Our university laboratory studies how people control an artificial hand.
We need a motor-driven prosthetic right hand with its forearm, for trials on a bench or an elbow adapter; five a year.

1. Adult size: palm at most 110 mm wide, and at most 220 mm from the wrist to the longest fingertip. The whole unit is at most 500 mm long from its mounting face. The forearm stays inside a 140 mm circle.
2. At most 2 kg in all, and at most 400 g beyond the wrist.
3. Four fingers and a thumb that wrap round objects of unlike shape. Each finger joint bends at least 80 degrees. The thumb swings at least 100 degrees across the palm.
4. It holds a 1 kg bottle in the whole hand, and a 0.2 kg object at a fingertip. The empty hand closes within 2.5 s.
5. A straight finger survives a 20 N push backward at its tip. A sideways knock on the thumb must not break its drive.
6. If power fails, the grip holds. A person can then ease it by hand, without tools.
7. Our controller has six motor channels. Its cable ends in a 44-way high-density D-sub plug, shell size B, with 4-40 UNC screws 47.04 mm apart.
8. The supply is 6 V, 30 W, through an XT60 lead. A stalled motor must not burn out, even if the controller does nothing.
9. The controller reads every digit joint's angle to 2 degrees, the force at each fingertip in three directions, the effort of each digit's drive, and touch on the inner faces of three fingers.
10. The mount takes four M5 screws on a 110 mm circle, at 35, 145, 215 and 325 degrees.
11. Use is in dry rooms. Our technicians have a lathe, a milling machine, hand tools and a hot-air gun. They must be able to take off one finger and leave the others in place.

**Design reasoning**

**Fifteen joints on six channels**

Five digits with three joints each, plus the thumb's swing, make sixteen movements for six motors. One motor must therefore bend a whole digit, and the sixth swings the thumb.

A linkage could tie each digit's joints together, but it fixes their angles: when the first link meets a bottle, the outer links stop too. I run one tendon over an idle pulley at each hinge instead. When one link is stopped, the tendon goes on bending the others.

The tendon radii are 7, 3.5 and 1.7 mm. They roughly follow the levers from the hinges to the fingertip, which are 98, 52 and 26.5 mm, so a force on the tip loads the three hinges in balance. Equal radii fail either way. At 7 mm the pulley with its rim is 15 mm across, wider than the 14 mm middle link. At 3.5 mm a 2 N tip load and the base spring need (196 + 56) / 3.5 = 72 N, more than the 45 N that reach the worst-placed digit.

**The finger motors leave the palm**

Five flexion motors weigh 5 x 56 = 280 g. The hand without them comes to about 380 g by estimate, so motors in the palm would break the 400 g limit. They go in the forearm, in a ring 72 degrees apart. Only the small thumb-swing motor stays in the palm.

The forearm stacks up as an 8 mm base, 106 mm columns, a 5 mm motor plate, 54 mm columns, a 6 mm top plate, 70 mm posts and a 3 mm wrist plate, 252 mm in all. The middle fingertip stands 197.5 mm above that.

**From fingertip load to motor**

The end hinge asks most of the tendon. A 2 N load at 26.5 mm makes 53 N mm, the return spring adds 17 N mm at full flexion, and 70 / 1.7 = 41 N.

At 1.16 A the gearhead would give 56 mN m, but the supply allows each flexion motor only 0.85 A, and so 56 x 0.85 / 1.16 = 41 mN m. A drum of 3.5 mm radius on the gearhead would pull 41 / 3.5 = 12 N, and it would run back when power fails. An M4 x 0.7 screw solves both. Spur gears of 29 and 21 teeth leave 41 x 21/29 = 30 mN m at the screw. That is 267 N without friction, of which I count on a fifth, 53 N. The thumb's sheath bends most, through 190 degrees; at a friction of 0.05 it passes on 85 %, or 45 N. The thread's lead angle is 3.6 degrees, well under its friction angle, so it holds without a brake.

A full fist takes (7 + 3.5 + 1.7) x π/2 = 19.2 mm of tendon, and I allow 3 mm more for stretch. A thrust bearing under the top plate takes the pull. The bronze slider is the nut, kept from turning by a 3 mm rod. I size the pull path for 120 N, the top of the tendon gauge's range. The tendon is 0.5 mm UHMWPE braid of 440 N, because wire rope would fray on a 1.7 mm radius.

**Hinges that take a backward push**

A 20 N push at the tip of a straight finger bears on a stop about 6.5 mm behind the base pin: 20 x 98 / 6.5 = 300 N, or 150 N a side. The cheeks have room for a 3.2 mm bore, and ball bearings for a 2 mm pin start at 4 mm outside. Flanged bronze bushes on a 2 mm hardened pin see about 40 MPa.

The links are 7075-T6. A torsion spring at each hinge opens the digit. The base spring holds 31 N mm at straight, about twice the weight of a level digit.

**Swinging the thumb**

The worst case is 0.2 kg at the thumb's tip, 119.5 mm from the swing axis: 0.23 N m, and about 0.255 N m with the thumb's own weight. The 10 mm motor gives 21 mN m x 1.3 x 32 x 0.3 = 0.26 N m through spurs, worm and wheel. That is almost no margin.

Plain spur gearing would let the thumb drift when power fails. The worm's lead angle of 4.9 degrees locks it while friction stays above about 0.08. A tolerance ring between wheel and hub slips at 1.2 N m, which is 10 N across the tip, before a tooth breaks. The limit magnets sit in the hub, so they still find the thumb after a slip.

**Reading the hand**

Each hinge has a ring magnet on the pin's axis and a Hall chip on the cheek. In each fingertip the tendon ends on a 1 mm spring-steel cantilever with a strain gauge. At 120 N it sees 120 x 2.2 / 0.5 = 530 MPa, which hard-rolled 301 strip bears.

The fingertip cap stands on a 2 mm square neck with gauges on two faces. They read the force across the tip in two directions. I leave out the third, along the digit. Contact films lie under silicone sleeves on the index, ring and little fingers.

**Sheaths, leads and power**

Lined sheaths carry the tendons from the forearm. Four cross in a slot of the wrist plate, so that each keeps its heading, and the thumb's runs round the rim. Sensor leads lie in grooves along the digits' backs, with slack bowed out behind each hinge. A palm board gathers them into one loom, which passes the forearm plates through slotted grommets.

The driver board limits each flexion motor to peaks of 0.85 A; the swing motor's own winding limits its stall to 0.27 A. Timers put the bridges to sleep after about 17 s of a digit's stall, or 5 s of the swing's.

**Making five sets a year**

No quantity here pays for casting or injection tools. The links, frame, gearbox and forearm plates are turned or milled from bar and plate. Shafts, screws, bushes and pulleys are turned, and gears are hobbed. The wrist plate is laser-cut stainless steel. The palm shells, wrist cover and forearm covers are sintered PA12, which allows bosses, vents and curved walls in one piece. Pillars behind the palm shell carry the grip to the metal frame. The sleeves are silicone, pressed in a simple mould.

Gearmotors, ball bearings, dowels, guide rods, magnets, gauges, connectors and screws are bought.

**Assembly, and taking off one finger**

The digits are built first. The fingers and the thumb gearbox are screwed to the frame, and the thumb is pinned to the gearbox's shaft. The hand goes on the wrist, and the drive pack is built downward from the top plate. Tendons are hooked to their sliders before the covers close. The hatch goes on last and gives access to the board's plugs and fuse.

To remove a finger, take off the palm shells, slide up the drive cover, free the tendon's thimble, unplug the lead and undo two M2 screws. The sheath is bonded into the finger and is drawn out with it. The hinge pins are bonded and come out with heat. The N38 ring magnets stand only about 80 °C, so a heated hinge needs a new one.

**Check against the brief**

- Size: met. Palm 95.5 of 110 mm, hand 197.5 of 220 mm, whole unit 449.5 of 500 mm, forearm about 126 of 140 mm over its connectors.
- Mass: to be tested. The 1.8 kg in all, of 2 kg, and the hand's 380 g, of 400 g, are estimates.
- Movement: met. Finger joints bend 90 degrees for the 80 asked, and the thumb swings 120 for 100. Unopposed, the thumb meets the palm's edge early in its bend.
- 0.2 kg at a fingertip: missed by estimate in the thumb's full bend, otherwise to be tested. Fingers need 41 N of the 45 N that reach the worst-placed digit, but at a friction of 0.1 the pulleys' pins take 14 % in a full bend and leave 39 N. A larger end pulley or a weaker end spring must be worked out. The thumb's swing has almost no margin.
- 1 kg bottle: to be tested. At a friction of 0.3 it needs 9.8 / 0.6 = 16 N of squeeze, 4 N a finger. With the same 45 N the base hinge has 45 x 7 - 56 = 259 N mm, or 5.2 N at a mean lever of 50 mm.
- Closing time: to be tested for the fingers, missed with the thumb's full swing. About 7,400 rpm at the motor gives 8.5 mm/s, so 19.2 mm takes 2.25 s. The thumb's full swing takes 3 s at 40 degrees a second, so a grip that begins with it misses the target. The swing must start together with the fingers and needs a stronger motor, for at least 120 / 2.25 = 53 degrees a second and, as a 0.2 kg load leaves it almost no margin, a quarter more torque. The hand has about 20 g left for this motor, the swing's angle sensor and the new fingertip spring bodies together. Which motor gives that and fits the palm has to be worked out.
- Backward push and thumb knock: to be tested on whole digits.
- Power failure: met for the five tendons. The screws hold, and four turns of a knob between the posts give back 2.8 mm of tendon. The thumb's swing is to be tested: its greased worm locks only while friction stays above about 0.08. It has no knob and yields only at its slip ring. If it creeps, the worm needs a smaller lead angle; if the buyer rejects a 10 N push as easing by hand, it needs a knob.
- Six channels, plugs and mount: met. Six motors, an XT60 inlet, a 44-way socket with screwlocks 47.04 mm apart, and M5 holes on a 110 mm circle at the four angles.
- Supply: met. With 1.16 A a flexion motor, peaks would reach 5 x 1.16 + 0.27 = 6.1 A, or 36 W. At the driver board's limit of 0.85 A they reach 5 x 0.85 + 0.27 = 4.5 A, and the sensors' 0.25 A makes it 4.8 A, or 29 W. The stronger swing motor may draw 5 - 4.25 - 0.25 = 0.5 A at most, even when stalled.
- Stall protection: to be tested by the windings' heat after repeated stalls.
- Joint angles: to be tested at the hinges, missed at the thumb's swing after a slip. Hinge end play alone may read as 1.4 degrees. Between its limit switches the thumb's swing has only its motor's encoder, which loses the angle when the ring slips; it needs a sensor on its shaft.
- Fingertip force: missed along the digit, read in the other two directions. The neck must give way to a spring body that also measures along the digit, with a third bridge; its size and the room for more leads have to be worked out.
- Drive effort: met, by each digit's tendon gauge. Touch on three fingers: met on the first links, by films 26.5 mm long; whether the middle links need them is a question for the buyer.
- Dry rooms and repair: met. The hinges have no seals.

Two duties fall to the controller. It starts the thumb's swing with the fingers. Nothing takes up a slack tendon, so it must also pause an opening drive while that tendon's gauge reads no pull. The buyer has yet to agree to both.

The model that follows still has the weaker swing motor, the neck that reads two directions and the end pulleys and springs that fall short in a full bend, and it has no sensor on the swing's shaft; all this must be put right before release.

design.py (build123d, millimetres) builds the pieces and their assembly, and ends with product, the parts list, where each made piece names the folder of its shop programs. Part 1 of 4:

FILE: design.py
"""A five-digit research prosthesis, with its wrist and the forearm that holds the tendon drives."""
import functools
import math
from collections import namedtuple

from build123d import *


Bore = namedtuple("Bore", "at along d depth kind through sink", defaults=("drill", False, 0))
Hinge = namedtuple("Hinge", "name lower_d upper_d shoulder cheek floor axle_l tendon_r wire coil_d arbor_d preload magnet_d magnet_sunk slot_fall lead_bow")
UP, DOWN = (Align.CENTER, Align.CENTER, Align.MIN), (Align.CENTER, Align.CENTER, Align.MAX)
PLUS_X, MINUS_X, PLUS_Y, MINUS_Y, PLUS_Z, MINUS_Z = (1, 0, 0), (-1, 0, 0), (0, 1, 0), (0, -1, 0), (0, 0, 1), (0, 0, -1)
LIGHT_ALLOY, PLATE_ALLOY, STAINLESS, BRONZE, BRASS = "aluminium 7075-T6", "aluminium 6061-T6", "stainless steel 303", "phosphor bronze", "brass C360"
SHAFT_STEEL = "alloy steel 42CrMo4"  # bar, quenched and tempered
PITCH = {2: 0.4, 2.5: 0.45, 3: 0.5, 4: 0.7, 5.5: 0.5, 9: 0.5}
EDGE = 0.3  # lead-in chamfer
BOND, TIGHT = 0.02, 0.02  # play of a bonded or sliding seat; interference of a press fit
CUTTER_R = 1.5  # smallest milled inside corner
REAMED, REAMER_ROOM = 0.2, 0.6  # what a reamer takes, and how far the drill goes beyond it


def polar(r, angle):
    return r * math.cos(math.radians(angle)), r * math.sin(math.radians(angle))


# ---- Digits: z along the digit, x along its hinges, the palm side toward -y
BASE_D, PROXIMAL_D, MIDDLE_D, DISTAL_D, CAP_D = 17, 16, 14, 13, 15
BASE_L, PROXIMAL_L, MIDDLE_L, DISTAL_L = 15, 46, 25.5, 26.5  # seat to hinge, hinge to hinge, hinge to tip
# The pulleys halve from hinge to hinge, as the levers of a force on the fingertip do, so a loaded digit presses with its pads
# The springs hold 31, 19 and 10 N mm at straight, twice the level digit's weight, and yield to 4.4, 5.5 and 6.2 N of tendon.
# A full fist takes their music wire from about 35 % to 60 % of its strength
# Behind each hinge the sensor lead bows out by the slack that full flexion takes up
BASE_HINGE = Hinge("base", BASE_D, PROXIMAL_D, 9.5, 6.6, 6.8, 16, 7, 0.75, 12.4, 10.4, 115, 7, 0, 0, 8)
MIDDLE_HINGE = Hinge("middle", PROXIMAL_D, MIDDLE_D, 7.5, 5.7, 5.9, 16, 3.5, 0.6, 10.8, 9.1, 150, 6, 0.25, 0, 7)
END_HINGE = Hinge("end", MIDDLE_D, DISTAL_D, 6.8, 5.2, 5.2, 14, 1.7, 0.5, 9.4, 7.9, 150, 5, 0.75, 20, 5.5)
HINGES = [BASE_HINGE, MIDDLE_HINGE, END_HINGE]
HINGE_Z = [BASE_L, BASE_L + PROXIMAL_L, BASE_L + PROXIMAL_L + MIDDLE_L]
FLEXION = 90
TONGUE_W, TONGUE_DROP, TONGUE_SLOT_W = 5.4, 0.55, 6
HEEL_Y, HEEL_LIFT, HEEL_GAP, STOP_GAP = 2.5, 0.4, 0.15, 0.02
AXLE_D, AXLE_PLAY = 2, 0.03  # ISO 8734 dowels, pushed in by hand and bonded in the spring's boss; pulley and bushes run on them
BUSH_D, BUSH_FLANGE, BUSH_SEAT, BUSH_NOSE, FINE_EDGE = 3.2, (4.2, 0.4), 1, 0.6, 0.15  # its length in the cheek and beyond it
# A ring magnet, magnetised across, is bonded round each axle with its pole 45 degrees toward the back. The Hall chip beside its rim sees a sine that is zero at half flexion:
# 25, 37 and 37 mT either way of the chip's 85, and 0.45 mT a degree at the least. The hinge's end play reads as 1.4 degrees at the most
RING_BORE, RING_T, RING_RECESS_D = 3, 1, 6.2
NOSE_D, END_PLAY = RING_BORE - BOND, 0.1
PULLEY_W, PULLEY_SLOT_W, PULLEY_GROOVE_W, PULLEY_RIM, PULLEY_ROOM = 1.7, 1.8, 1.1, 0.5, 0.75  # the slot's floor keeps a slack tendon in the groove
COILS, COIL_GAP, COIL_ROOM, SPRING_BED, SPRING_BEND = 5, 0.02, 1.2, 1.6, 1.5  # the bed's floor from the middle; the legs' bends, in wires
BOSS_GAP, BUSH_RECESS_D = 0.2, 3.5  # the spring's boss ends this near the cheek, so that no coil can slip off it, and is recessed for the bush
HOOK_DROP, HOOK_L, HOOK_HOLE, LEG_L, LEG_HOLE = 5.9, 3, 1.3, 3, 1.6  # the hook lies this far below the axle
# The tendon is a 440 N UHMWPE braid, as wire rope would fray on such pulleys; its sheath is a PTFE-lined steel coil in a pale jacket
TENDON_D, TENDON_HOLE, SHEATH_D, SHEATH_SEAT_D, SHEATH_Y, LEAD_D = 0.5, 1.4, 2, 2.1, -6, 1
BACK_NOTCH = (2.5, 2.5, 3.2)  # in the backs of the long links, at the end of the tongue's slot: width, length, depth
LEAD_GROOVE_W, LEAD_GROOVE_Y = 1.2, 3.2
LEAD_X, LEAD_Y = -(TONGUE_SLOT_W + LEAD_GROOVE_W) / 2, 3.9
SCREW_BEARING, WORM_BEARING, SHAFT_BEARING, THRUST_BEARING = (3, 7, 3), (3, 8, 3), (4, 8, 3), (3, 8, 3.5)  # 683, 693, MR84, F3-8M: bore, outside, width
SHAFT_FLANGE = (9.2, 0.6)  # MF84
MAGNET_D, MAGNET_T, MAGNET_SEAT = 2, 1, 2.05  # bonded with the south pole toward their Hall switches, which answer no other
SENSOR_T, ANGLE_BOARD, ANGLE_CHIP, ANGLE_PADS = 0.8, (7, 7.3), (0, -1.78), (2.6, -1.78)  # the Hall chips' carrier boards
LIMIT_BOARD, LIMIT_PADS = (8.6, 4.2), (3.1, 0)
TRIP, TRIP_ANGLE = 1.8, 24  # how far ahead of a Hall switch its magnet trips it: on a slider, on the worm wheel's hub
FLANGE_T = BASE_L - BASE_HINGE.shoulder
PILOT_D, PILOT_L, BASE_SCREWS = 4, 1.5, [(-5.3, -3.3), (5.3, -3.3)]
SLEEVE_D, SLEEVE_BORE, SLEEVE_Z, NOTCH_W, NOTCH_TOP, NOTCH_R = 20, 15.8, (4, 38), 14, 12, 10
FILM_T, FILM_Z = 0.2, (9.5, 36)
DISTAL_TOP, KEY_W, KEY_H, RELIEF_Y, RELIEF_DROP, ANCHOR_Y = 11.5, 5, 1.8, -2.2, 0.8, -4.4
STOP_T, STOP_ROOT, STOP_W, ANCHOR_HOLE = 1, (KEY_W - 0.2, 4.2), 3, 0.9
FERRULE_D, FERRULE_L, GAUGE, NECK_GAUGE = 1.6, 3, (2.2, 1.3, 0.1), (1.6, 4.6, 0.1)
STUD_D, STUD_RELIEF_D, STUD_RELIEF_L, CAP_STUD = 3, 2.3, 0.9, 3.6
FLEXURE_PILOT, FLEXURE_FOOT, FLEXURE_FOOT_D, FLEXURE_D, FLEXURE_L, NECK_W, NECK_Z = (3, 3.8), (KEY_W - 0.05, 4.2), 6.6, 4.2, 7.2, 2, (1.5, 6.5)
CAP_Z, CAP_BORE, CAP_SKIRT, CAP_CROWN_D, CAP_HOLE_D = 8, 13.4, (14.2, 4), 3, 1.5  # the skirt tapers toward the phalanx: its rim and its length
FLEXURE_Z = DISTAL_TOP + STOP_T
CAP_FLOOR = FLEXURE_Z + FLEXURE_L

# ---- Palm: x toward the thumb, z up from the wrist plate, y = 0 through the fingers' axes
KNUCKLES = {"index": (22, 80, 6), "middle": (1, 86, 0), "ring": (-19.5, 80, -6), "little": (-41.5, 67, -10)}  # x, z, fan
SEAT_SUNK, PAD_W, PAD_T = 1.5, 16, 5
WEB_Y, LEAD_SLOT_W, CORNER_R = (-1, 2), 2.5, 3
FOOT_X, FOOT_BACK, FOOT_H, FOOT_SCREWS = (-22, -5), 13, 15, [(-18.5, 3), (-8.5, 3), (-13.5, 9.5)]
FOOT_TOE = (2, 7)
ULNAR_EDGE = [(-48.5, 58), (-48.5, 21.5), (-33, 12), (FOOT_X[0], 17)]
FRAME_WINDOWS = [((-32, 49), 12), ((-14, 58), 18), ((-25, 31), 13), ((11, 65), 13)]
PALM_FRONT, SEAM_Y, SEAM_GAP, SHELL_T, SHELL_CORNER, SHELL_EDGE, BACK_EDGE = -11, 0.5, 0.2, 1.3, 2.5, 2, 1.5
PALM_TOP = [(44.5, 55), (42, 77.9), (13.5, 80.9), (10.5, 86), (-8.5, 86), (-11, 80.9), (-29, 79), (-30.5, 68.9), (-51, 65.3), (-51, 20), (-32, 8.5), (-20, 14)]
THUMB_BAY = [(-4, 14), (-2.5, 18), (6, 28), (16, 35.5)]
BACK_HEEL = [(1, 14), (22, 5), (30, 6), (35, 20), (42, 40)]
KNUCKLE_HOOD = [(-50, 65), (1, 91), (41, 77.5)]  # the arc in which the back shell ends over the fingers' flanges
BACK_ROWS = [(2, 15.5), (20, 20.5), (45, 22), (70, 18), (92, 11.5)]  # z, height of the crown
BACK_SECTION = [(-54, 0.33), (-48, 0.66), (-35, 0.89), (-5, 1), (25, 0.93), (48, 0.7)]  # x, share of that height
THUMB_BAY_BACK, WRIST_MOUTH_X, CABLE_MOUTH = 10, (-24, -2), (-37, 12)
SHELL_SCREWS, SHELL_BOSS_D, BACK_BOSS_D, SHELL_SCREW_Y = [(30, 66), (-41, 27), (-4, 25.5)], 8, 7.6, 10
PALM_T, PILLAR_D, PILLARS = 2, 4, [(-8, 71), (-28, 61), (2.5, 59.5), (-23.5, 43)]  # take the grip from the palm's face to the frame
INSERT_KNURL_D, INSERT_L = 4.6, 5.7  # M2.5 heat-set inserts
INSERT_HOLE = (4, 7)  # as their maker asks: 0.6 under the knurl, and deeper than the insert to take the melt
LABEL_T, BADGE_D, BADGE_AT, LABEL_SIZE, LABEL_AT = 0.2, 29, (-31.5, 50), (42, 21.5), (5.5, 60.5)
PALM_BOARD, PALM_BOARD_AT, PALM_BOARD_TILT, PALM_BOARD_LIFT = (50, 22, 1), (-17, 54), 20, 2.5
PALM_BOARD_HOLES = [(-21.5, -7.5), (21.5, -7.5)]
PALM_PLUGS = {"index": (-16.5, 8.3), "middle": (-2.5, 8.3), "ring": (11.5, 8.3), "little": (22, 3.3), "thumb": (-12, -8.3), "limits": (-0.5, -8.3), "loom": (11.1, -7.8)}

# ---- Thumb drive: x along the thumb at rest, z along the opposition axis, y toward the back of the hand
THUMB_AT, THUMB_RISE, THUMB_OFFSET, OPPOSITION = (21, 0, 21.5), 30, 21, 120
CARRIER_T, CARRIER_BACK, ARM_T, ARM_R, SHEATH_ANGLE, SHEATH_DEEP = 4, 11, 7.5, 5.5, 35, 6.5
ARM_GROOVE, ARM_GROOVE_Y = (1.5, 4.5, 1.5), 5.5  # in both sides of the arm, under the flange: width, length, depth
SHAFT_Z = BASE_L - THUMB_OFFSET
WORM_MODULE, WHEEL_TEETH, WHEEL_W, WORM_PITCH_D, WORM_L, WORM_Z = 0.5, 32, 4.5, 5.8, 9, 15.5
WORM_Y = (WORM_MODULE * WHEEL_TEETH + WORM_PITCH_D) / 2
WORM_LEAD, WORM_ANGLE = math.pi * WORM_MODULE, math.degrees(math.atan(WORM_MODULE / WORM_PITCH_D))
MODULE, BACKLASH, PRESSURE_ANGLE = 0.5, 0.08, 20
SPUR_TEETH, PINION_TEETH, SPUR_W, SPUR_HUB_D, SPUR_L, SPUR_NOSE, SPUR_SCREW_L = 26, 20, 2.2, 7, 6, 0.4, 2.5
THUMB_MOTOR_Z = WORM_Z + MODULE * (SPUR_TEETH + PINION_TEETH) / 2
BOX_X, BOX_TAIL, TAIL_FRONT, BOX_BACK, BOX_Z, BOX_TOP, BOX_FLOOR, BOX_FRONT = 10, 13, 5.4, 16.5, (9.9, 21.9), 33, 6.1, -6
NOSE_R, SPINE_BACK, WALL_T, SHOULDER_T, WHEEL_POCKET = 6.5, 10.5, 3, 0.6, (13.2, 5.6, 8.9)
NOSE_T, WINDOW_L = SHAFT_BEARING[2] - SHAFT_FLANGE[1], BOX_Z[1] - SHOULDER_T - SHAFT_BEARING[2]
PLUG_D, PLUG_THREAD, PLUG_RECESS, PLUG_SLOT = 9, 2.6, (6, 0.5), (1.5, 0.9)
HUB_D, HUB_FLANGE, SLIP_RING, SHAFT_COLLAR_D, COLLAR_D, SHAFT_PLAY = 8, (11.4, 1), (9, 10, 4), 5.2, 4.2, 0.01  # the ring: bore, outside, width
LAP_T, LAP_SCREWS = 3, [(-4.8, 29), (4.8, 29)]
LAP_Y = WEB_Y[0] - THUMB_AT[1]
SHAFT_PIN, KNOB_PIN, HUB_PIN_Z = (1.5, 8, 0.3), (1, 8, 0.2), 10.6  # spring pins: diameter, length, wall
SWING_SWITCH_Z = (3, 7.7)
SMALL_MOTOR = (10, 43, 5.5, 2.7, 2, 9.5)  # body, length, threaded nose, its length, shaft, its reach
THUMB_PLUG, THUMB_PLUG_AT = (7, 5, 4.5), (20, 16.3, 11.5)
SMALL_FLAT = 0.8  # axis to the flat of a 2 mm shaft

# ---- Wrist
PLATE_D, PLATE_T, POST_D, POST_L, POST_SQUARE, HAND_Y = 73, 3, 7, 70, 41, -5
POSTS = [(x * POST_SQUARE / 2, y * POST_SQUARE / 2) for x in (-1, 1) for y in (-1, 1)]
SHEATH_SLOT, SHEATH_SLOT_AT = (30, 6), (0, -10.5)
COVER_PROFILE, COVER_T, SKIRT_H = [(38, 0.5), (35, 4.5), (27.5, 9.2), (20, 13.3)], 1.3, 3
COVER_ROOF, COVER_WINDOW, SKIRT_END = [(-1, 13.3), (20.5, 3)], [(3, 0), (3, 5), (17, 0)], (-18, -5)
HEEL_DISH_R = 13  # in the cover's roof, round the opposed thumb's first hinge
COVER_HOLE_D, COVER_HOLE_ANGLE, COVER_HOLE_Z = 1.6, 225, 2.5
COVER_SCREWS, COVER_MOUTH = [(-6, -24), (-6, 24)], (27, 23, -10.5, -2.5)

# ---- Forearm
BASE_PLATE_D, BASE_PLATE_T, MOUNT_R, DECK_D, MOTOR_PLATE_T, TOP_PLATE_T = 120, 8, 55, 80, 5, 6
LOWER_COLUMN_L, UPPER_COLUMN_L, COLUMN_R, COLUMN_STUD = 106, 54, 35, 12
LOWER_COLUMN_FLATS, UPPER_COLUMN_FLATS = 8, 7  # the heads of the post screws pass an upper column however it is turned
MOTOR_PLATE_Z = BASE_PLATE_T + LOWER_COLUMN_L
GEAR_Z = MOTOR_PLATE_Z + MOTOR_PLATE_T
TOP_PLATE_Z = GEAR_Z + UPPER_COLUMN_L
POST_Z = TOP_PLATE_Z + TOP_PLATE_T
WRIST_Z = POST_Z + POST_L + PLATE_T
DRIVE_STEP = 72
DRIVE_ANGLES = {"index": 234, "middle": 162, "ring": 306, "little": 90, "thumb": 18}  # the sheaths cross at the wrist, so that each keeps its heading
COLUMNS = [polar(COLUMN_R, a + DRIVE_STEP / 2) for a in DRIVE_ANGLES.values()]
MOTOR_TEETH, SCREW_TEETH, GEAR_W, GEAR_HUB_D, GEAR_HUB_L, GEAR_NOSE = 29, 21, 3, 8.5, 4, 0.4
GEAR_L = GEAR_NOSE + GEAR_HUB_L + GEAR_W
SCREW_R, TENDON_AT, ROD_AT, ROD_D, ROD_L, ROD_SEAT = 16, (13, 7.4), (20.5, -7), 3, 60, 2.6
MOTOR_R = SCREW_R + MODULE * (MOTOR_TEETH + SCREW_TEETH) / 2
LARGE_MOTOR = [(16, 21.2), (17, 27), (15, 11)]  # gearhead, motor, encoder
MOTOR_PILOT, MOTOR_HOLES, MOTOR_SHAFT, LARGE_FLAT = (7, 1.6), 10, (3, 11.9), 1.2
SCREW_D, SCREW_COLLAR, SCREW_RELIEF = 4, (6, 1.5), (3, 1.5)
KNOB_D, KNOB_H, KNOB_STEM, KNOB_GRIP = 8.5, 8, (4.6, 0.8), 6  # the last is the length of journal in the knob
SLIDER_H, SLIDER_NOSE, NUT_R, GUIDE_D, GUIDE_L = 8, (6.3, 2.2), 3.4, 6.4, 21
LUG_SIDE = [(SCREW_R, 11), (11.5, 11), (8, 9.6)]  # from the lug's face to its back, clear of the next slider
WELL_D, WELL_BORE_D, WELL_Z = 5.6, 3.2, (6, 16)  # its floor and its top
SLIDER_Z = TOP_PLATE_Z - GUIDE_L - 1.5
THIMBLE_BARREL, THIMBLE_FLANGE, THIMBLE_BORE, THIMBLE_POCKET_D = (3.4, 1), (5.2, 0.5), 2.6, 5.3
EYE_R, EYE_L = (THIMBLE_BARREL[0] + TENDON_D) / 2, 5  # the tendon's eye is 17 round, and would need 18 to pass the flange
ROD_PLAY = 0.03  # less than the thread's, so that the rod takes the tendon's tilt
STROKE, STRETCH = math.radians(FLEXION) * sum(h.tendon_r for h in HINGES), 3  # a full fist, and what tendon and sheath give
SWITCH_FACE, SWITCH_FOOT, SWITCH_FLANGE, SWITCH_KEY, SWITCH_SPIGOT, SWITCH_BORE = 4.6, 13, (15, 1), (6, 4), 2, 4
SWITCH_Z = [SLIDER_Z + SLIDER_H / 2 + off for off in (TRIP, -STROKE - STRETCH - TRIP)]
SWITCH_LEAD_Z, SWITCH_LEAD_ANGLE = SWITCH_Z[1] + LIMIT_BOARD[0], 35  # where the leads' slanted holes meet the axis
ADJUSTER_SPACER = (6, 4.2, 10)  # outside, bore, length: it lifts the lock nut above knobs and column screws, where a spanner can swing
ADJUSTER_FLATS, ADJUSTER_HEAD, ADJUSTER_L, ADJUSTER_OUT, NUT_T = 6, 5, 22.5, 14.5, 2
SHEATH_SOCKET = 21  # deeper than the stroke, so that no slack lets the sheath out of its adjuster
LOOM_AT, LOOM_MOUTH, GROMMET_RECESS = (-34, 0), 4, 10
GROMMET_HOLE, GROMMET_BORE, GROMMET_D, GROMMET_T, TIE_W = 6, 4, 9, 1.5, 2.5
SOCKET_ROWS, SOCKET_T = [(50, BASE_PLATE_T), (50.5, 45), (48.5, 90), (45, 136), (42.7, POST_Z + 2)], 2.5
SOCKET_TOP, LAP_H, LAP_GAP, DRIVE_COVER_ANGLES, DRIVE_COVER_PAD = 105, 5, 0.3, (90, 210, 330), (8, 3.2)
SOCKET_SCREWS = [polar(45.5, a) for a in (90, 195, 345)]
HATCH_Y, HATCH_TOP, HATCH_LAND, HATCH_BOSS = -25, 96, 3, (8, 8.5)
HATCH_SCREWS = [(side * 37.5, z) for side in (-1, 1) for z in (28, 78)]
VENT, VENT_STEP, VENT_COUNT, VENT_Z = (20, 3), 8, 7, (26, 80)  # air enters by the driver board and leaves by the motors
PANEL_W, PANEL_Y, PANEL_TOP = 62, 51.5, 66
SIGNAL_AT, SIGNAL_SCREWS, SIGNAL_BODY, SIGNAL_FLANGE = (0, 36), 47.04, (41.3, 10.4, 9), (53, 12.5)  # D-sub shell size B
SIGNAL_CUTOUT, SCREWLOCK, SCREWLOCK_THREAD, SCREWLOCK_NUT_T, NUT_PAD = (42.5, 11.4), (4.75, 4.8, 6.4), (2.84, 0.635), 1.6, 8  # hexagon, its height, stud; 4-40 UNC
INLET_AT, INLET_SCREWS, INLET_BODY, INLET_FLANGE = (-13, 53), 25, (16, 8.4, 12), (34, 16)  # XT60 panel plug
SWITCH_AT, SWITCH_BODY = (16, 53), (19, 12.7, 11)
DRIVER_BOARD_D, DRIVER_BOARD_T, DRIVER_BOARD_LIFT, COLUMN_NOTCH_D = 78, 1.6, 6, 11
DRIVER_BOARD_HOLES = [polar(34, a) for a in (18, 162, 234, 306)]
MOTOR_PLUGS = {"index": (0, -5), "middle": (-17, 13), "ring": (17, -5), "thumb": (17, 13), "little": (0, 13), "opposition": (-17, -5)}
LIMIT_PLUGS = {"index": (-11, -13), "middle": (-22, -13), "ring": (11, -13), "little": (22, -13), "thumb": (0, -13)}
BOARD_PLUGS = {"motor signals": (10.8, -19.8), "sensor signals": (-14.8, -19.8), "inlet": (-10.8, 22), "switch": (10.8, 22), "loom": (-9, -26)}

# ---- Frames of the hand, its digits and its drives
HAND = Pos(0, HAND_Y, WRIST_Z)
SEATS = {name: Pos(x, 0, z) * Rot(0, fan, 0) * Pos(0, 0, -SEAT_SUNK) for name, (x, z, fan) in KNUCKLES.items()}
BOX_SEAT = Pos(*THUMB_AT) * Rot(0, -THUMB_RISE, 0)
GEARBOX = HAND * BOX_SEAT
THUMB_SEAT = Plane((-SHAFT_Z, 0, 0), MINUS_Y, PLUS_X).location
DIGITS = {**{name: HAND * seat for name, seat in SEATS.items()}, "thumb": GEARBOX * THUMB_SEAT}
THUMB_PLUG_SEAT = BOX_SEAT * Plane(THUMB_PLUG_AT, PLUS_X, MINUS_Y).location
DRIVES = {name: Rot(0, 0, angle) for name, angle in DRIVE_ANGLES.items()}
PALM_BOARD_SEAT = Plane((PALM_BOARD_AT[0], WEB_Y[1] + PALM_BOARD_LIFT, PALM_BOARD_AT[1]), MINUS_X, PLUS_Y).location * Rot(0, 0, -PALM_BOARD_TILT)


def point(frame, x=0, y=0, z=0):
    return tuple((frame * Pos(x, y, z)).position)


def way(frame, direction):
    return tuple((frame * Pos(*direction)).position - frame.position)


def facing(at, direction):
    return Plane(at, z_dir=direction).location


def in_palm(frame, x, z):
    return point(frame, x, 0, z)[::2]


# ---- Features that many pieces share
def half_section(*corners):
    """A turned piece's outline, as (radius, z)."""
    with BuildSketch(Plane.XZ) as section:
        Polygon(*corners, align=None)
    return section.sketch


def plain_shaft(d, z0, z1):
    return [(0, z0), (d / 2 - EDGE, z0), (d / 2, z0 + EDGE), (d / 2, z1 - EDGE), (d / 2 - EDGE, z1), (0, z1)]


def outline(plane, corners, radius=0):
    turning = sum(a[0] * b[1] - b[0] * a[1] for a, b in zip(corners, [*corners[1:], corners[0]]))
    with BuildSketch(plane) as shape:
        Polygon(*corners[::1 if turning > 0 else -1], align=None)
        if radius:
            fillet(shape.vertices(), radius)
    return shape.sketch


def inset(corners, by):
    """The corners of an anticlockwise outline, moved inward."""
    moved = []
    for before, here, after in zip([corners[-1], *corners], corners, [*corners[1:], corners[0]]):
        a, b = (Vector(here) - Vector(before)).normalized(), (Vector(after) - Vector(here)).normalized()
        shift = (a + b) * (by / (1 + a.dot(b)))
        moved.append((here[0] - shift.Y, here[1] + shift.X))
    return moved


def across(y):
    """The plane of the palm's outlines, at depth y."""
    return Plane.XZ.offset(-y)


def block(x, y, z, mode=Mode.ADD):
    with Locations((min(x), min(y), min(z))):
        Box(*(abs(b - a) for a, b in (x, y, z)), align=Align.MIN, mode=mode)


def boss(at, along, d, length, mode=Mode.ADD):
    with Locations(facing(at, along)):
        Cylinder(d / 2, length, align=UP, mode=mode)


def drill(bores):
    for b in bores:
        boss(b.at, b.along, b.d, b.depth, Mode.SUBTRACT)
        if b.kind == "tap" and not b.through:
            boss(b.at, b.along, b.d - PITCH[b.d], b.depth + 2 * PITCH[b.d], Mode.SUBTRACT)
        if b.kind == "ream" and not b.through:
            r, deep = round(b.d - REAMED, 1) / 2, b.depth + REAMER_ROOM
            add(facing(b.at, b.along) * Solid.revolve(half_section((0, 0), (r, 0), (r, deep), (0, deep + 0.6 * r)).face(), 360, Axis.Z), mode=Mode.SUBTRACT)
        if b.sink:
            with Locations(facing(b.at, b.along)):
                Cone(b.sink / 2, b.d / 2, (b.sink - b.d) / 2, align=UP, mode=Mode.SUBTRACT)


def toothed(module, teeth, z):
    """Involute teeth, one of them on +x."""
    pitch, pressure = module * teeth / 2, math.radians(PRESSURE_ANGLE)
    base, root, tip = pitch * math.cos(pressure), pitch - 1.25 * module, pitch + module
    involute = lambda angle: math.tan(angle) - angle
    half = lambda r: math.degrees((math.pi * module - BACKLASH) / (4 * pitch) + involute(pressure) - involute(math.acos(min(base / r, 1))))
    radii = [max(base, root), pitch, tip]
    with BuildSketch(Plane.XY.offset(z)) as rim:
        with BuildLine():
            for at in (360 / teeth * k for k in range(teeth)):
                for side in (-1, 1):
                    ThreePointArc(*[polar(r, at + side * half(r)) for r in radii])
                    if base > root:
                        Line(polar(root, at + side * half(root)), polar(base, at + side * half(root)))
                ThreePointArc(polar(tip, at - half(tip)), polar(tip, at), polar(tip, at + half(tip)))
                ThreePointArc(polar(root, at + half(root)), polar(root, at + 180 / teeth), polar(root, at + 360 / teeth - half(root)))
        make_face()
    return rim.sketch


# ---- Digits
def slot_floor(hinge):
    """The floor of the tongue's slot; it lands on the lower link at full flexion."""
    return hinge.lower_d / 2 + STOP_GAP


def tongue_end(hinge, z):
    """What is cut away round the tongue's end, seen along the hinge. Its square back corner meets the slot's floor: the stop of the straight digit."""
    r, centre = hinge.lower_d / 2, z - TONGUE_DROP
    rim = r + 0.05
    with BuildSketch(Plane.YZ) as waste:
        with Locations((0, centre)):
            Rectangle(4 * r, 2 * r, align=(Align.CENTER, Align.MIN))
            Circle(rim, mode=Mode.SUBTRACT)
        Polygon((0, centre), (rim, centre), (rim, z + r), (r / 2, z + r), (0, centre + rim), align=None, mode=Mode.SUBTRACT)
    return waste.sketch


def tongue_reach(hinge):
    """Its nose and the recess in its boss end here, between the bushes."""
    return hinge.cheek - BUSH_NOSE - END_PLAY / 2


def boss_end(hinge):
    return hinge.cheek - BOSS_GAP


def bush_recess(hinge, z):
    return Bore((boss_end(hinge), 0, z), MINUS_X, BUSH_RECESS_D, boss_end(hinge) - tongue_reach(hinge), "flat")


def axle_bore(hinge, z):
    reach = tongue_reach(hinge)
    return Bore((-reach, 0, z), PLUS_X, AXLE_D + BOND, 2 * reach, "ream", True, AXLE_D + BOND + 2 * FINE_EDGE)


def magnet_seat(hinge, z):
    """Round the nose: on the flank, or sunk into it where the cheek stands close."""
    return facing((hinge.magnet_sunk - TONGUE_W / 2, 0, z), MINUS_X)


def pulley_floor(hinge, z):
    """The floor of the pulley's slot, from the palm side to the back. At the end hinge it falls toward the palm, under the tendon's way into the bent distal phalanx."""
    d, floor = hinge.lower_d, z - hinge.tendon_r - PULLEY_ROOM
    return [(-d, floor - d * math.tan(math.radians(hinge.slot_fall))), (0, floor), (d, floor)]


def spring_bed(hinge, z):
    """The recess that the boss stands in, with a channel for the spring's lower leg."""
    with BuildSketch(Plane.YZ.offset(SPRING_BED)) as bed:
        with Locations((hinge.coil_d / 2, z - HOOK_DROP / 2)):
            SlotCenterToCenter(HOOK_DROP, LEG_HOLE, rotation=90)
        with Locations((0, z)):
            Circle((hinge.coil_d + hinge.wire + COIL_ROOM) / 2)
    return bed.sketch


def hook_hole(hinge, z):
    return Bore((SPRING_BED, hinge.coil_d / 2, z - HOOK_DROP + FINE_EDGE / 2), MINUS_X, HOOK_HOLE, HOOK_L + EDGE, "flat")


def cut_tongue(hinge, z):
    """The lower half of a hinge: a split tongue, with a boss for the spring on one flank and a nose on the other."""
    d, reach = hinge.lower_d, tongue_reach(hinge)
    extrude(tongue_end(hinge, z), d, both=True, mode=Mode.SUBTRACT)
    for side in (-1, 1):
        block((side * TONGUE_W / 2, side * d), (-d, d), (z - hinge.shoulder, z + d), Mode.SUBTRACT)
    extrude(spring_bed(hinge, z), TONGUE_W, mode=Mode.SUBTRACT)
    arbor = half_section((0, SPRING_BED), (hinge.arbor_d / 2, SPRING_BED), *plain_shaft(hinge.arbor_d, 0, boss_end(hinge))[3:])
    add(facing((0, 0, z), PLUS_X) * Solid.revolve(arbor.face(), 360, Axis.Z))
    with Locations(magnet_seat(hinge, z)):
        Cylinder(RING_RECESS_D / 2, RING_T, align=UP, mode=Mode.SUBTRACT)
    boss((0, 0, z), MINUS_X, NOSE_D, reach)
    extrude(outline(Plane.YZ, [*pulley_floor(hinge, z), (d, z + d), (-d, z + d)]), PULLEY_SLOT_W / 2, both=True, mode=Mode.SUBTRACT)
    drill([bush_recess(hinge, z), axle_bore(hinge, z), hook_hole(hinge, z)])


def cheek_end(hinge):
    """What is cut away under the cheeks: round on the palm side, a flat heel at the back."""
    r, heel, far = hinge.shoulder - HEEL_LIFT, HEEL_GAP - hinge.shoulder, hinge.upper_d
    with BuildSketch(Plane.YZ) as waste:
        with BuildLine():
            CenterArc((0, 0), r, 180, 90)
            Polyline((0, -r), (HEEL_Y, heel), (far, heel), (far, -far), (-far, -far), (-far, 0), (-r, 0))
        make_face()
    return waste.sketch


def fork_bore(hinge):
    return Bore((hinge.cheek + BUSH_SEAT, 0, 0), MINUS_X, BUSH_D, 2 * (hinge.cheek + BUSH_SEAT), "ream", True)


def flange_seat(hinge, side):
    mouth = hinge.upper_d / 2 + END_PLAY
    return Bore((side * mouth, 0, 0), (-side, 0, 0), BUSH_FLANGE[0] + EDGE, mouth - hinge.cheek - BUSH_SEAT, "flat")


def leg_hole(hinge):
    """Takes the spring's upper leg, which bears on its back wall."""
    return Bore((hinge.cheek - LEG_HOLE / 2 - 0.05, -0.2, hinge.floor), PLUS_Z, LEG_HOLE, LEG_L + EDGE, "flat")


def cut_lead_groove(top):
    """Open to the back, so that a lead is laid in with its plug on; it is bedded there in silicone."""
    block((LEAD_X - LEAD_GROOVE_W / 2, LEAD_X + LEAD_GROOVE_W / 2), (LEAD_GROOVE_Y, BASE_D), (0, top), Mode.SUBTRACT)


def cut_fork(hinge, top):
    """The upper half of a hinge: two cheeks with seats for the bushes, and the groove for the sensor lead."""
    d = hinge.upper_d
    extrude(cheek_end(hinge), d, both=True, mode=Mode.SUBTRACT)
    block((-hinge.cheek, hinge.cheek), (-d, d), (-d, hinge.floor), Mode.SUBTRACT)
    block((-TONGUE_SLOT_W / 2, TONGUE_SLOT_W / 2), (-d, d), (0, slot_floor(hinge)), Mode.SUBTRACT)
    cut_lead_groove(top)
    drill([fork_bore(hinge), flange_seat(hinge, -1), flange_seat(hinge, 1), leg_hole(hinge)])


def through_link(lower, upper, length, y, d):
    start = slot_floor(lower)
    return Bore((0, y, start), PLUS_Z, d, length - upper.tendon_r - PULLEY_ROOM - start, "drill", True)


BASE_BORES = [
    Bore((0, SHEATH_Y, 0), PLUS_Z, SHEATH_SEAT_D, 4, "flat"),
    Bore((0, SHEATH_Y, 0), PLUS_Z, TENDON_HOLE, BASE_L - BASE_HINGE.tendon_r - PULLEY_ROOM, through=True),
    *[Bore((x, y, 0), PLUS_Z, 2, FLANGE_T, "tap", True) for x, y in BASE_SCREWS]]
PROXIMAL_BORES = [
    Bore((0, -3.8, slot_floor(BASE_HINGE)), PLUS_Z, 6, 28, "flat"),  # lightens the link and passes the tendon
    Bore((0, 3.2, slot_floor(BASE_HINGE)), PLUS_Z, 4.4, 28, "flat"),
    Bore((0, -4, PROXIMAL_L - MIDDLE_HINGE.tendon_r - PULLEY_ROOM), MINUS_Z, 1.6, 6, through=True)]
MIDDLE_BORES = [through_link(MIDDLE_HINGE, END_HINGE, MIDDLE_L, -2.4, 2), Bore((0, 1.8, slot_floor(MIDDLE_HINGE)), PLUS_Z, 5, 9, "flat")]
DISTAL_SINK = Bore((0, 0, slot_floor(END_HINGE)), PLUS_Z, 2.2, DISTAL_TOP - slot_floor(END_HINGE), through=True, sink=4.6)
DISTAL_BORES = [
    Bore((0, 0, DISTAL_TOP), MINUS_Z, FLEXURE_PILOT[0], FLEXURE_PILOT[1] - STOP_T + 0.1),
    Bore((0, -3.9, DISTAL_TOP), MINUS_Z, 2, DISTAL_TOP - slot_floor(END_HINGE), through=True)]
KEY_FLOOR = [(-MIDDLE_D / 2, DISTAL_TOP - RELIEF_DROP), (RELIEF_Y, DISTAL_TOP), (MIDDLE_D / 2, DISTAL_TOP)]  # falls away, so that the tendon stop can bend
BASE_PROFILE = [(0, -PILOT_L), (PILOT_D / 2 - EDGE, -PILOT_L), ((PILOT_D - BOND) / 2, EDGE - PILOT_L), ((PILOT_D - BOND) / 2, 0),
                (BASE_D / 2 - EDGE, 0), (BASE_D / 2, EDGE), (BASE_D / 2, BASE_L + BASE_D / 2), (0, BASE_L + BASE_D / 2)]


def make_finger_base():
    with BuildPart() as base:
        revolve(half_section(*BASE_PROFILE), Axis.Z)
        cut_tongue(BASE_HINGE, BASE_L)
        cut_lead_groove(FLANGE_T)
        drill(BASE_BORES)
    return base.part


def back_notch(hinge):
    width, length, _ = BACK_NOTCH
    with BuildSketch(across(hinge.upper_d / 2)) as notch:
        with Locations((0, slot_floor(hinge))):
            SlotOverall(2 * length, width, rotation=90)
    return notch.sketch


def phalanx(lower, upper, length, bores):
    with BuildPart() as link:
        boss((0, 0, -lower.shoulder), PLUS_Z, lower.upper_d, lower.shoulder + length + upper.lower_d / 2)
        cut_fork(lower, length - upper.shoulder)
        cut_tongue(upper, length)
        extrude(back_notch(lower), BACK_NOTCH[2], mode=Mode.SUBTRACT)
        drill(bores)
    return link.part


def make_proximal_phalanx():
    return phalanx(BASE_HINGE, MIDDLE_HINGE, PROXIMAL_L, PROXIMAL_BORES)


def make_middle_phalanx():
    return phalanx(MIDDLE_HINGE, END_HINGE, MIDDLE_L, MIDDLE_BORES)


def make_distal_phalanx():
    top = DISTAL_TOP + KEY_H
    with BuildPart() as link:
        boss((0, 0, -END_HINGE.shoulder), PLUS_Z, DISTAL_D, END_HINGE.shoulder + top)
        cut_fork(END_HINGE, top)
        extrude(outline(Plane.YZ, [*KEY_FLOOR, (MIDDLE_D / 2, top), (-MIDDLE_D / 2, top)]), KEY_W / 2, both=True, mode=Mode.SUBTRACT)  # keys the tendon stop and the flexure
        drill([DISTAL_SINK, *DISTAL_BORES])
    return link.part


BUSH_BOTTOM, BUSH_R = -BUSH_SEAT - BUSH_NOSE, (BUSH_D - BOND) / 2
BUSH_PROFILE = [(BUSH_R - FINE_EDGE, BUSH_BOTTOM), (BUSH_R, BUSH_BOTTOM + 2 * FINE_EDGE), (BUSH_R, 0), (BUSH_FLANGE[0] / 2, 0), (BUSH_FLANGE[0] / 2, BUSH_FLANGE[1])]
BUSH_BORE = Bore((0, 0, BUSH_BOTTOM), PLUS_Z, AXLE_D + AXLE_PLAY, BUSH_FLANGE[1] - BUSH_BOTTOM, "ream", True, AXLE_D + AXLE_PLAY + 2 * FINE_EDGE)


def make_hinge_bush():
    """Bonded into the cheek up to its flange. Greased bronze: 16 MPa under 120 N of tendon, 40 MPa when 20 N push the straight digit backward."""
    with BuildPart() as bush:
        revolve(half_section((0, BUSH_BOTTOM), *BUSH_PROFILE, (0, BUSH_FLANGE[1])), Axis.Z)
        drill([BUSH_BORE])
    return bush.part


def make_angle_sensor():
    """Carries a linear Hall chip. It is bonded to a cheek, with its notch astride the bush and its edge on the fork's floor."""
    with BuildPart() as board:
        with BuildSketch() as plan:
            Rectangle(*ANGLE_BOARD, align=(Align.CENTER, Align.MAX))
            with Locations((0, -ANGLE_BOARD[1])):
                SlotCenterToCenter(2 * (ANGLE_BOARD[1] - END_HINGE.floor), BUSH_D + 0.1, rotation=90, mode=Mode.SUBTRACT)
            fillet(plan.vertices().group_by(Axis.Y)[0], EDGE)
        extrude(amount=SENSOR_T)
    return board.part


def limit_board(plane=Plane.XY, play=0):
    with BuildSketch(plane) as plan:
        RectangleRounded(*(size + play for size in LIMIT_BOARD), CUTTER_R + 0.1)
    return plan.sketch


def make_limit_switch():
    """Carries a Hall switch, and is bonded into a pocket of its own shape."""
    with BuildPart() as board:
        extrude(limit_board(), SENSOR_T)
    return board.part


CAP_THREAD = Bore((0, 0, CAP_FLOOR), PLUS_Z, STUD_D, CAP_STUD + 0.8, "tap")
CAP_HOLE, DOME_R = Bore((0, 0, DISTAL_L), MINUS_Z, CAP_HOLE_D, 2, through=True), (CAP_D - CAP_CROWN_D) / 2


def make_tip_cap():
    with BuildPart() as cap:
        dome = DISTAL_L - DOME_R
        with BuildSketch(Plane.XZ):
            with BuildLine():
                Polyline((CAP_CROWN_D / 2, DISTAL_L), (0, DISTAL_L), (0, CAP_Z), (CAP_SKIRT[0] / 2, CAP_Z), (CAP_D / 2, CAP_Z + CAP_SKIRT[1]), (CAP_D / 2, dome))
                CenterArc((CAP_CROWN_D / 2, dome), DOME_R, 0, 90)
            make_face()
        revolve(axis=Axis.Z)
        drill([Bore((0, 0, CAP_Z), PLUS_Z, CAP_BORE, CAP_FLOOR - CAP_Z), CAP_THREAD, CAP_HOLE])
    return cap.part


def stud(shoulder, length, d=STUD_D, relief=(STUD_RELIEF_D, STUD_RELIEF_L)):
    """A threaded end's outline from its tip to its shoulder; a negative length points down."""
    out, lead = math.copysign(1, length), 0.8 * PITCH[d]
    neck = shoulder + out * relief[1]
    return [(0, shoulder + length), (d / 2 - lead, shoulder + length), (d / 2, shoulder + length - out * lead), (d / 2, neck), (relief[0] / 2, neck), (relief[0] / 2, shoulder)]


FLEXURE_PROFILE = [
    *plain_shaft(FLEXURE_PILOT[0] - BOND, -FLEXURE_PILOT[1], 0)[:3], ((FLEXURE_PILOT[0] - BOND) / 2, 0), (FLEXURE_FOOT_D / 2, 0), (FLEXURE_FOOT_D / 2, NECK_Z[0]),
    (FLEXURE_D / 2, NECK_Z[0]), (FLEXURE_D / 2, FLEXURE_L), *stud(FLEXURE_L, CAP_STUD)[::-1]]
FLEXURE_THREAD = Bore((0, 0, -FLEXURE_PILOT[1]), PLUS_Z, 2, 4, "tap")


def make_tip_flexure():
    """The force sensor's body: the cap stands on its square neck alone, and its foot is keyed into the phalanx."""
    # Two faces carry a pair of grids each, one above the other; their difference is the force across the tip, wherever it touches. The third axis is left out
    with BuildPart() as flexure:
        revolve(half_section(*FLEXURE_PROFILE), Axis.Z)
        for (bottom, top), section in (((0, NECK_Z[0]), FLEXURE_FOOT), (NECK_Z, (NECK_W, NECK_W))):
            with BuildSketch(Plane.XY.offset(bottom)):
                Circle(FLEXURE_FOOT_D)
                Rectangle(*section, mode=Mode.SUBTRACT)
            extrude(amount=top - bottom, mode=Mode.SUBTRACT)
        drill([FLEXURE_THREAD])
    return flexure.part


STOP_BORES = [Bore((0, y, STOP_T), MINUS_Z, d, STOP_T, through=True) for y, d in ((0, FLEXURE_PILOT[0]), (ANCHOR_Y, ANCHOR_HOLE))]


def make_tendon_stop():
    """A gauged cantilever that takes the tendon's pull. The flexure's pilot centres it, and the phalanx's key channel clocks it."""
    with BuildPart() as stop:
        with BuildSketch() as plan:
            Rectangle(*STOP_ROOT)
            with Locations((0, ANCHOR_Y / 2)):
                SlotCenterToCenter(-ANCHOR_Y, STOP_W, rotation=90)
            fillet(plan.vertices().filter_by(lambda v: v.Y > ANCHOR_Y + 1), 0.4)
        extrude(amount=STOP_T)
        drill(STOP_BORES)
    return stop.part


PULLEY_BORE = Bore((0, 0, -PULLEY_W / 2), PLUS_Z, AXLE_D + AXLE_PLAY, PULLEY_W, "ream", True, AXLE_D + AXLE_PLAY + 2 * FINE_EDGE)


def pulley_profile(hinge):
    rim, root = hinge.tendon_r + PULLEY_RIM, hinge.tendon_r - TENDON_D / 2
    side = [(0, PULLEY_W / 2), (rim, PULLEY_W / 2), (rim, PULLEY_GROOVE_W / 2), (root, PULLEY_GROOVE_W / 2)]
    return [(r, -z) for r, z in side] + side[::-1]


def pulley(hinge):
    with BuildPart() as wheel:
        revolve(half_section(*pulley_profile(hinge)), Axis.Z)  # the groove takes a full turn of the tendon
        drill([PULLEY_BORE])
    return wheel.part


def make_base_pulley():
    return pulley(BASE_HINGE)


def make_middle_pulley():
    return pulley(MIDDLE_HINGE)


def make_end_pulley():
    return pulley(END_HINGE)


def spring_path(hinge):
    """A return spring about z, edge by edge: the hook in the tongue, its bend, the lower leg, the coil, a bend outward, and the leg in the fork."""
    r, bend, pitch = hinge.coil_d / 2, SPRING_BEND * hinge.wire, hinge.wire + COIL_GAP
    first, foot, rise = SPRING_BED + hinge.wire / 2 + STOP_GAP, -HOOK_DROP, math.sqrt(r * (r + 2 * bend))
    turns = COILS + math.atan2(rise, bend) / math.tau
    coil = Helix(pitch, pitch * turns, r, center=(0, 0, first), mode=Mode.PRIVATE).edge()
    hook, knee = Vector(r, foot, first - bend), Vector(0, rise, (coil @ 1).Z)
    return [Edge.make_line((r, foot, SPRING_BED - HOOK_L), hook), Edge.make_tangent_arc(hook, PLUS_Z, (r, foot + bend, first)), Edge.make_line((r, foot + bend, first), coil @ 0),
            coil, Edge.make_tangent_arc(coil @ 1, ((coil % 1).X, (coil % 1).Y, 0), knee), Edge.make_line(knee, (0, hinge.floor + LEG_L, knee.Z))], turns


def return_spring(hinge):
    path, _ = spring_path(hinge)
    with BuildPart() as spring:
        with BuildSketch(Plane(path[0] @ 0)):
            Circle(hinge.wire / 2)
        sweep(path=Wire(path))
    return spring.part


def make_base_spring():
    return return_spring(BASE_HINGE)


def make_middle_spring():
    return return_spring(MIDDLE_HINGE)


def make_end_spring():
    return return_spring(END_HINGE)


def sleeve_notch():
    """A pointed arch."""
    left, right, top = (-NOTCH_W / 2, SLEEVE_Z[0]), (NOTCH_W / 2, SLEEVE_Z[0]), (0, NOTCH_TOP)
    with BuildSketch(Plane.XZ) as notch:
        with BuildLine():
            RadiusArc(left, top, NOTCH_R)
            RadiusArc(top, right, NOTCH_R)
            Line(right, left)
        make_face()
    return notch.sketch


def make_sleeve():
    with BuildPart() as sleeve:
        with BuildSketch(Plane.XY.offset(SLEEVE_Z[0])):
            Circle(SLEEVE_D / 2)
            Circle(SLEEVE_BORE / 2, mode=Mode.SUBTRACT)  # stretched over the contact circuit
        extrude(amount=SLEEVE_Z[1] - SLEEVE_Z[0])
        extrude(sleeve_notch(), SLEEVE_D, both=True, mode=Mode.SUBTRACT)  # the notch at the back clears the stop
    return sleeve.part


# ---- Thumb carrier and opposition drive
SHEATH_IN = (0, -math.cos(math.radians(SHEATH_ANGLE)), math.sin(math.radians(SHEATH_ANGLE)))  # tangent to the base pulley
SHEATH_MOUTH = (0, CARRIER_BACK, BASE_L + (BASE_HINGE.tendon_r + CARRIER_BACK * SHEATH_IN[2]) / SHEATH_IN[1])
CARRIER_PIN_Y = CARRIER_BACK - ARM_T / 2
CARRIER_SHAFT = Bore((0, CARRIER_BACK, SHAFT_Z), MINUS_Y, SHAFT_BEARING[0] + BOND, ARM_T, "ream", True, 4.6)
CARRIER_BORES = [
    Bore((ARM_R, CARRIER_PIN_Y, SHAFT_Z), MINUS_X, SHAFT_PIN[0], 2 * ARM_R, through=True),
    Bore(tuple(Vector(SHEATH_MOUTH) - Vector(SHEATH_IN)), SHEATH_IN, SHEATH_SEAT_D, SHEATH_DEEP + 1, "flat"),
    Bore(SHEATH_MOUTH, SHEATH_IN, TENDON_HOLE, 15.5, through=True)]

def arm_groove(side):
    width, length, _ = ARM_GROOVE
    with BuildSketch(Plane.YZ.offset(side * ARM_R)) as groove:
        with Locations((ARM_GROOVE_Y, FLANGE_T - CARRIER_T - length / 2 - EDGE)):
            SlotOverall(length, width, rotation=90)
    return groove.sketch


def make_thumb_carrier():
    with BuildPart() as carrier:
        block((-BASE_D / 2, BASE_D / 2), (-BASE_D / 2, CARRIER_BACK), (FLANGE_T - CARRIER_T, FLANGE_T))
        block((-TONGUE_W / 2, TONGUE_W / 2), (-BASE_D / 2, BASE_D / 2), (FLANGE_T, BASE_L + BASE_D / 2))
        cut_tongue(BASE_HINGE, BASE_L)
        block((-ARM_R, ARM_R), (CARRIER_BACK - ARM_T, CARRIER_BACK), (SHAFT_Z, FLANGE_T - CARRIER_T))
        fillet(carrier.edges().filter_by(Axis.X).filter_by(lambda e: (e.center() - Vector(0, CARRIER_BACK - ARM_T, FLANGE_T - CARRIER_T)).length < EDGE), CUTTER_R)
        boss(CARRIER_SHAFT.at, MINUS_Y, 2 * ARM_R, ARM_T)
        for side in (-1, 1):
            extrude(arm_groove(side), -side * ARM_GROOVE[2], mode=Mode.SUBTRACT)
        drill([CARRIER_SHAFT, *CARRIER_BORES])
    return carrier.part


SHAFT_SEATS = Bore((0, 0, -NOSE_T), PLUS_Z, SHAFT_BEARING[1] + BOND, NOSE_T + BOX_Z[1] - SHOULDER_T, "bore")
SHAFT_HOLE = Bore((0, 0, BOX_Z[1] - SHOULDER_T), PLUS_Z, 6.5, SHOULDER_T + EDGE, "flat")
WORM_SEATS = Bore((-BOX_TAIL, WORM_Y, WORM_Z), PLUS_X, WORM_BEARING[1] + BOND, BOX_TAIL + BOX_X - SHOULDER_T, "bore")
WORM_HOLE = Bore((BOX_X - SHOULDER_T, WORM_Y, WORM_Z), PLUS_X, 6, SHOULDER_T, "flat", True)
PLUG_SEAT = Bore(WORM_SEATS.at, PLUS_X, PLUG_D, PLUG_THREAD + EDGE, "tap")
MOTOR_THREAD = Bore((BOX_X - WALL_T, WORM_Y, THUMB_MOTOR_Z), PLUS_X, SMALL_MOTOR[2], WALL_T, "tap", True)
LAP_HOLES = [Bore((x, LAP_Y - LAP_T, z), PLUS_Y, 3.2, LAP_T, through=True) for x, z in LAP_SCREWS]
SWING_SWITCHES = [Plane((0, BOX_FLOOR + SENSOR_T, z), MINUS_X, MINUS_Y) for z in SWING_SWITCH_Z]
MOTOR_WALL_Y = WORM_Y - SMALL_MOTOR[0] / 2


def make_thumb_gearbox():
    with BuildPart() as box:
        block((-BOX_TAIL, BOX_X), (TAIL_FRONT, BOX_BACK), BOX_Z)  # worm housing
        block((-BOX_X, BOX_X), (BOX_FRONT, BOX_FLOOR), BOX_Z)  # inner bearing wall
        block((-NOSE_R, NOSE_R), (0, SPINE_BACK), (-NOSE_T, BOX_Z[0]))
        boss((0, 0, 0), MINUS_Z, 2 * NOSE_R, NOSE_T)  # outer bearing wall
        block((-BOX_X, BOX_X), (BOX_FRONT, BOX_FLOOR), (0, WINDOW_L), Mode.SUBTRACT)
        block((-BOX_X, BOX_X), (LAP_Y - LAP_T, LAP_Y), (BOX_Z[1], BOX_TOP))  # laps the frame
        block((BOX_X - WALL_T, BOX_X), (MOTOR_WALL_Y, BOX_BACK), (BOX_Z[1], BOX_TOP))  # motor wall
        with BuildSketch(across(BOX_FLOOR)):
            with Locations((0, WINDOW_L - WHEEL_POCKET[1] / 2)):
                RectangleRounded(*WHEEL_POCKET[:2], CUTTER_R)
        extrude(amount=BOX_FLOOR - WHEEL_POCKET[2], mode=Mode.SUBTRACT)
        for seat in SWING_SWITCHES:
            extrude(limit_board(seat, 0.1), SENSOR_T, mode=Mode.SUBTRACT)
        drill([SHAFT_SEATS, SHAFT_HOLE, WORM_SEATS, WORM_HOLE, PLUG_SEAT, MOTOR_THREAD, *LAP_HOLES])
    return box.part


PLUG_L = BOX_TAIL - BOX_X + SHOULDER_T
PLUG_PROFILE = [(WORM_BEARING[1] / 2 - 0.1, PLUG_L), (WORM_BEARING[1] / 2 - 0.1, PLUG_THREAD), (PLUG_D / 2 - EDGE, PLUG_THREAD), (PLUG_D / 2, PLUG_THREAD - EDGE), (PLUG_D / 2, 0)]
PLUG_HOLLOW = Bore((0, 0, PLUG_L), MINUS_Z, *PLUG_RECESS, "flat")


def make_worm_plug():
    """M9 x 0.5. It bears on the outer ring, takes the worm's thrust one way and sets its end play."""
    with BuildPart() as plug:
        revolve(half_section((0, PLUG_L), *PLUG_PROFILE, (0, 0)), Axis.Z)
        drill([PLUG_HOLLOW])
        block((-PLUG_SLOT[0] / 2, PLUG_SLOT[0] / 2), (-PLUG_D, PLUG_D), (0, PLUG_SLOT[1]), Mode.SUBTRACT)
    return plug.part


SHAFT_D, SHAFT_COLLAR_Z = SHAFT_BEARING[0] - SHAFT_PLAY, (ARM_T - CARRIER_BACK, -NOSE_T)
SHAFT_PINS = [Bore((0, -SHAFT_BEARING[0] / 2, z), PLUS_Y, SHAFT_PIN[0], SHAFT_BEARING[0], through=True) for z in (HUB_PIN_Z, -CARRIER_PIN_Y)]
SHAFT_PROFILE = [  # its collar stops on the outer bearing, and the carrier on the collar
    *plain_shaft(SHAFT_D, -CARRIER_BACK, 0)[:3], (SHAFT_D / 2, SHAFT_COLLAR_Z[0]), *[(SHAFT_COLLAR_D / 2, z) for z in SHAFT_COLLAR_Z], (SHAFT_D / 2, SHAFT_COLLAR_Z[1]),
    *plain_shaft(SHAFT_D, 0, BOX_Z[1] - EDGE)[3:]]


def make_thumb_shaft():
    with BuildPart() as shaft:
        revolve(half_section(*SHAFT_PROFILE), Axis.Z)
        drill(SHAFT_PINS)
    return shaft.part


WORM_TIP, WORM_ROOT = WORM_PITCH_D / 2 + WORM_MODULE, WORM_PITCH_D / 2 - 1.25 * WORM_MODULE
WORM_GAP = (WORM_LEAD + BACKLASH) / 2  # width of the groove on the pitch line
WORM_BUTT, WORM_END = BOX_X - SHOULDER_T, BOX_X + SPUR_L
WORM_SHOULDER = WORM_BUTT - WORM_BEARING[2]
WORM_PROFILE = [
    *plain_shaft(WORM_BEARING[0], -WORM_BUTT, 0)[:3], (WORM_BEARING[0] / 2, -WORM_SHOULDER), (COLLAR_D / 2, -WORM_SHOULDER),
    (COLLAR_D / 2, -WORM_L / 2), (WORM_TIP, -WORM_L / 2), (WORM_TIP, WORM_L / 2), (COLLAR_D / 2, WORM_L / 2), (COLLAR_D / 2, WORM_SHOULDER), (WORM_BEARING[0] / 2, WORM_SHOULDER),
    (WORM_BEARING[0] / 2, BOX_X - EDGE), (WORM_BEARING[0] / 2 - EDGE, BOX_X), (SMALL_MOTOR[4] / 2, BOX_X), *plain_shaft(SMALL_MOTOR[4], 0, WORM_END)[3:]]
WORM_FLAT_Z = BOX_X + SPUR_NOSE + SPUR_W


def make_worm():
    """Single start, right-handed; a lead angle under 5 degrees locks it."""
    width = lambda r: WORM_GAP / 2 + (r - WORM_PITCH_D / 2) * math.tan(math.radians(PRESSURE_ANGLE))
    with BuildPart() as turn:
        flanks = [(WORM_ROOT, -1), (WORM_TIP + 0.1, -1), (WORM_TIP + 0.1, 1), (WORM_ROOT, 1)]
        sweep(half_section(*[(r, side * width(r)) for r, side in flanks]), Helix(WORM_LEAD, WORM_LEAD, WORM_PITCH_D / 2), is_frenet=True)
    with BuildPart() as worm:
        revolve(half_section(*WORM_PROFILE), Axis.Z)
        for k in range(-3, 4):
            add(Pos(0, 0, (k - 0.5) * WORM_LEAD) * turn.part, mode=Mode.SUBTRACT)
        block((SMALL_FLAT, WORM_TIP), (-WORM_TIP, WORM_TIP), (WORM_FLAT_Z, WORM_END), Mode.SUBTRACT)
    return worm.part


WHEEL_Z = (WORM_Z - WHEEL_W / 2, WORM_Z + WHEEL_W / 2)
WHEEL_BORE = Bore((0, 0, WHEEL_Z[0]), PLUS_Z, SLIP_RING[1], WHEEL_W, "ream", True, SLIP_RING[1] + 2 * FINE_EDGE)


def make_worm_wheel():  # hobbed straight at the lead angle and run in on its worm, not throated
    twist = math.degrees(WHEEL_W * math.tan(math.radians(WORM_ANGLE)) / (WORM_MODULE * WHEEL_TEETH / 2))
    with BuildPart() as wheel:
        teeth = toothed(WORM_MODULE, WHEEL_TEETH, WHEEL_Z[0]).face().rotate(Axis.Z, -twist / 2)
        add(Solid.extrude_linear_with_rotation(teeth, (0, 0, WHEEL_Z[0]), (0, 0, WHEEL_W), twist))
        drill([WHEEL_BORE])
    return wheel.part


HUB_Z, RING_Z = (SHAFT_FLANGE[1], WINDOW_L - END_PLAY), WHEEL_Z[1] - SLIP_RING[2]
HUB_PROFILE = [
    (SHAFT_COLLAR_D / 2, HUB_Z[0]), (SHAFT_COLLAR_D / 2, HUB_Z[0] + GEAR_NOSE), (HUB_D / 2, HUB_Z[0] + GEAR_NOSE), (HUB_D / 2, WHEEL_Z[0] - HUB_FLANGE[1]),
    (HUB_FLANGE[0] / 2, WHEEL_Z[0] - HUB_FLANGE[1]), (HUB_FLANGE[0] / 2, WHEEL_Z[0]), ((SLIP_RING[1] - BOND) / 2, WHEEL_Z[0]), ((SLIP_RING[1] - BOND) / 2, RING_Z),
    (SLIP_RING[0] / 2, RING_Z), *plain_shaft(SLIP_RING[0], 0, WHEEL_Z[1])[3:5], (SHAFT_COLLAR_D / 2, WHEEL_Z[1]), (SHAFT_COLLAR_D / 2, HUB_Z[1])]
HUB_BORE = Bore((0, 0, HUB_Z[0]), PLUS_Z, SHAFT_BEARING[0], HUB_Z[1] - HUB_Z[0], "ream", True, SHAFT_BEARING[0] + 2 * FINE_EDGE)
HUB_PIN_HOLE = Bore((0, -HUB_D / 2, HUB_PIN_Z), PLUS_Y, SHAFT_PIN[0], HUB_D, through=True)
HUB_MAGNETS = [Bore((*polar(HUB_D / 2, angle), z), (*polar(-1, angle), 0), MAGNET_SEAT, MAGNET_T + 0.1, "flat")
               for angle, z in zip((90 - TRIP_ANGLE, 90 + OPPOSITION + TRIP_ANGLE), SWING_SWITCH_Z)]


def make_wheel_hub():
    """Pinned to the shaft. The wheel sits on it over a tolerance ring; the limit magnets are in the hub, so that they still find the thumb after a slip."""
    with BuildPart() as hub:
        revolve(half_section((0, HUB_Z[0]), *HUB_PROFILE, (0, HUB_Z[1])), Axis.Z)
        drill([HUB_BORE, HUB_PIN_HOLE, *HUB_MAGNETS])
    return hub.part


SPUR_BORE = Bore((0, 0, SPUR_L), MINUS_Z, SMALL_MOTOR[4] + BOND, SPUR_L, "ream", True, SMALL_MOTOR[4] + BOND + 2 * EDGE)
SPUR_SET_SCREW = Bore((SPUR_HUB_D / 2, 0, (SPUR_NOSE + SPUR_W + SPUR_L) / 2), MINUS_X, 2, SPUR_HUB_D, "tap", True)


def small_gear(teeth):
    with BuildPart() as gear:
        boss((0, 0, 0), PLUS_Z, COLLAR_D, SPUR_NOSE)
        extrude(toothed(MODULE, teeth, SPUR_NOSE), SPUR_W)
        boss((0, 0, SPUR_NOSE + SPUR_W), PLUS_Z, SPUR_HUB_D, SPUR_L - SPUR_NOSE - SPUR_W)
        drill([SPUR_BORE, SPUR_SET_SCREW])
    return gear.part
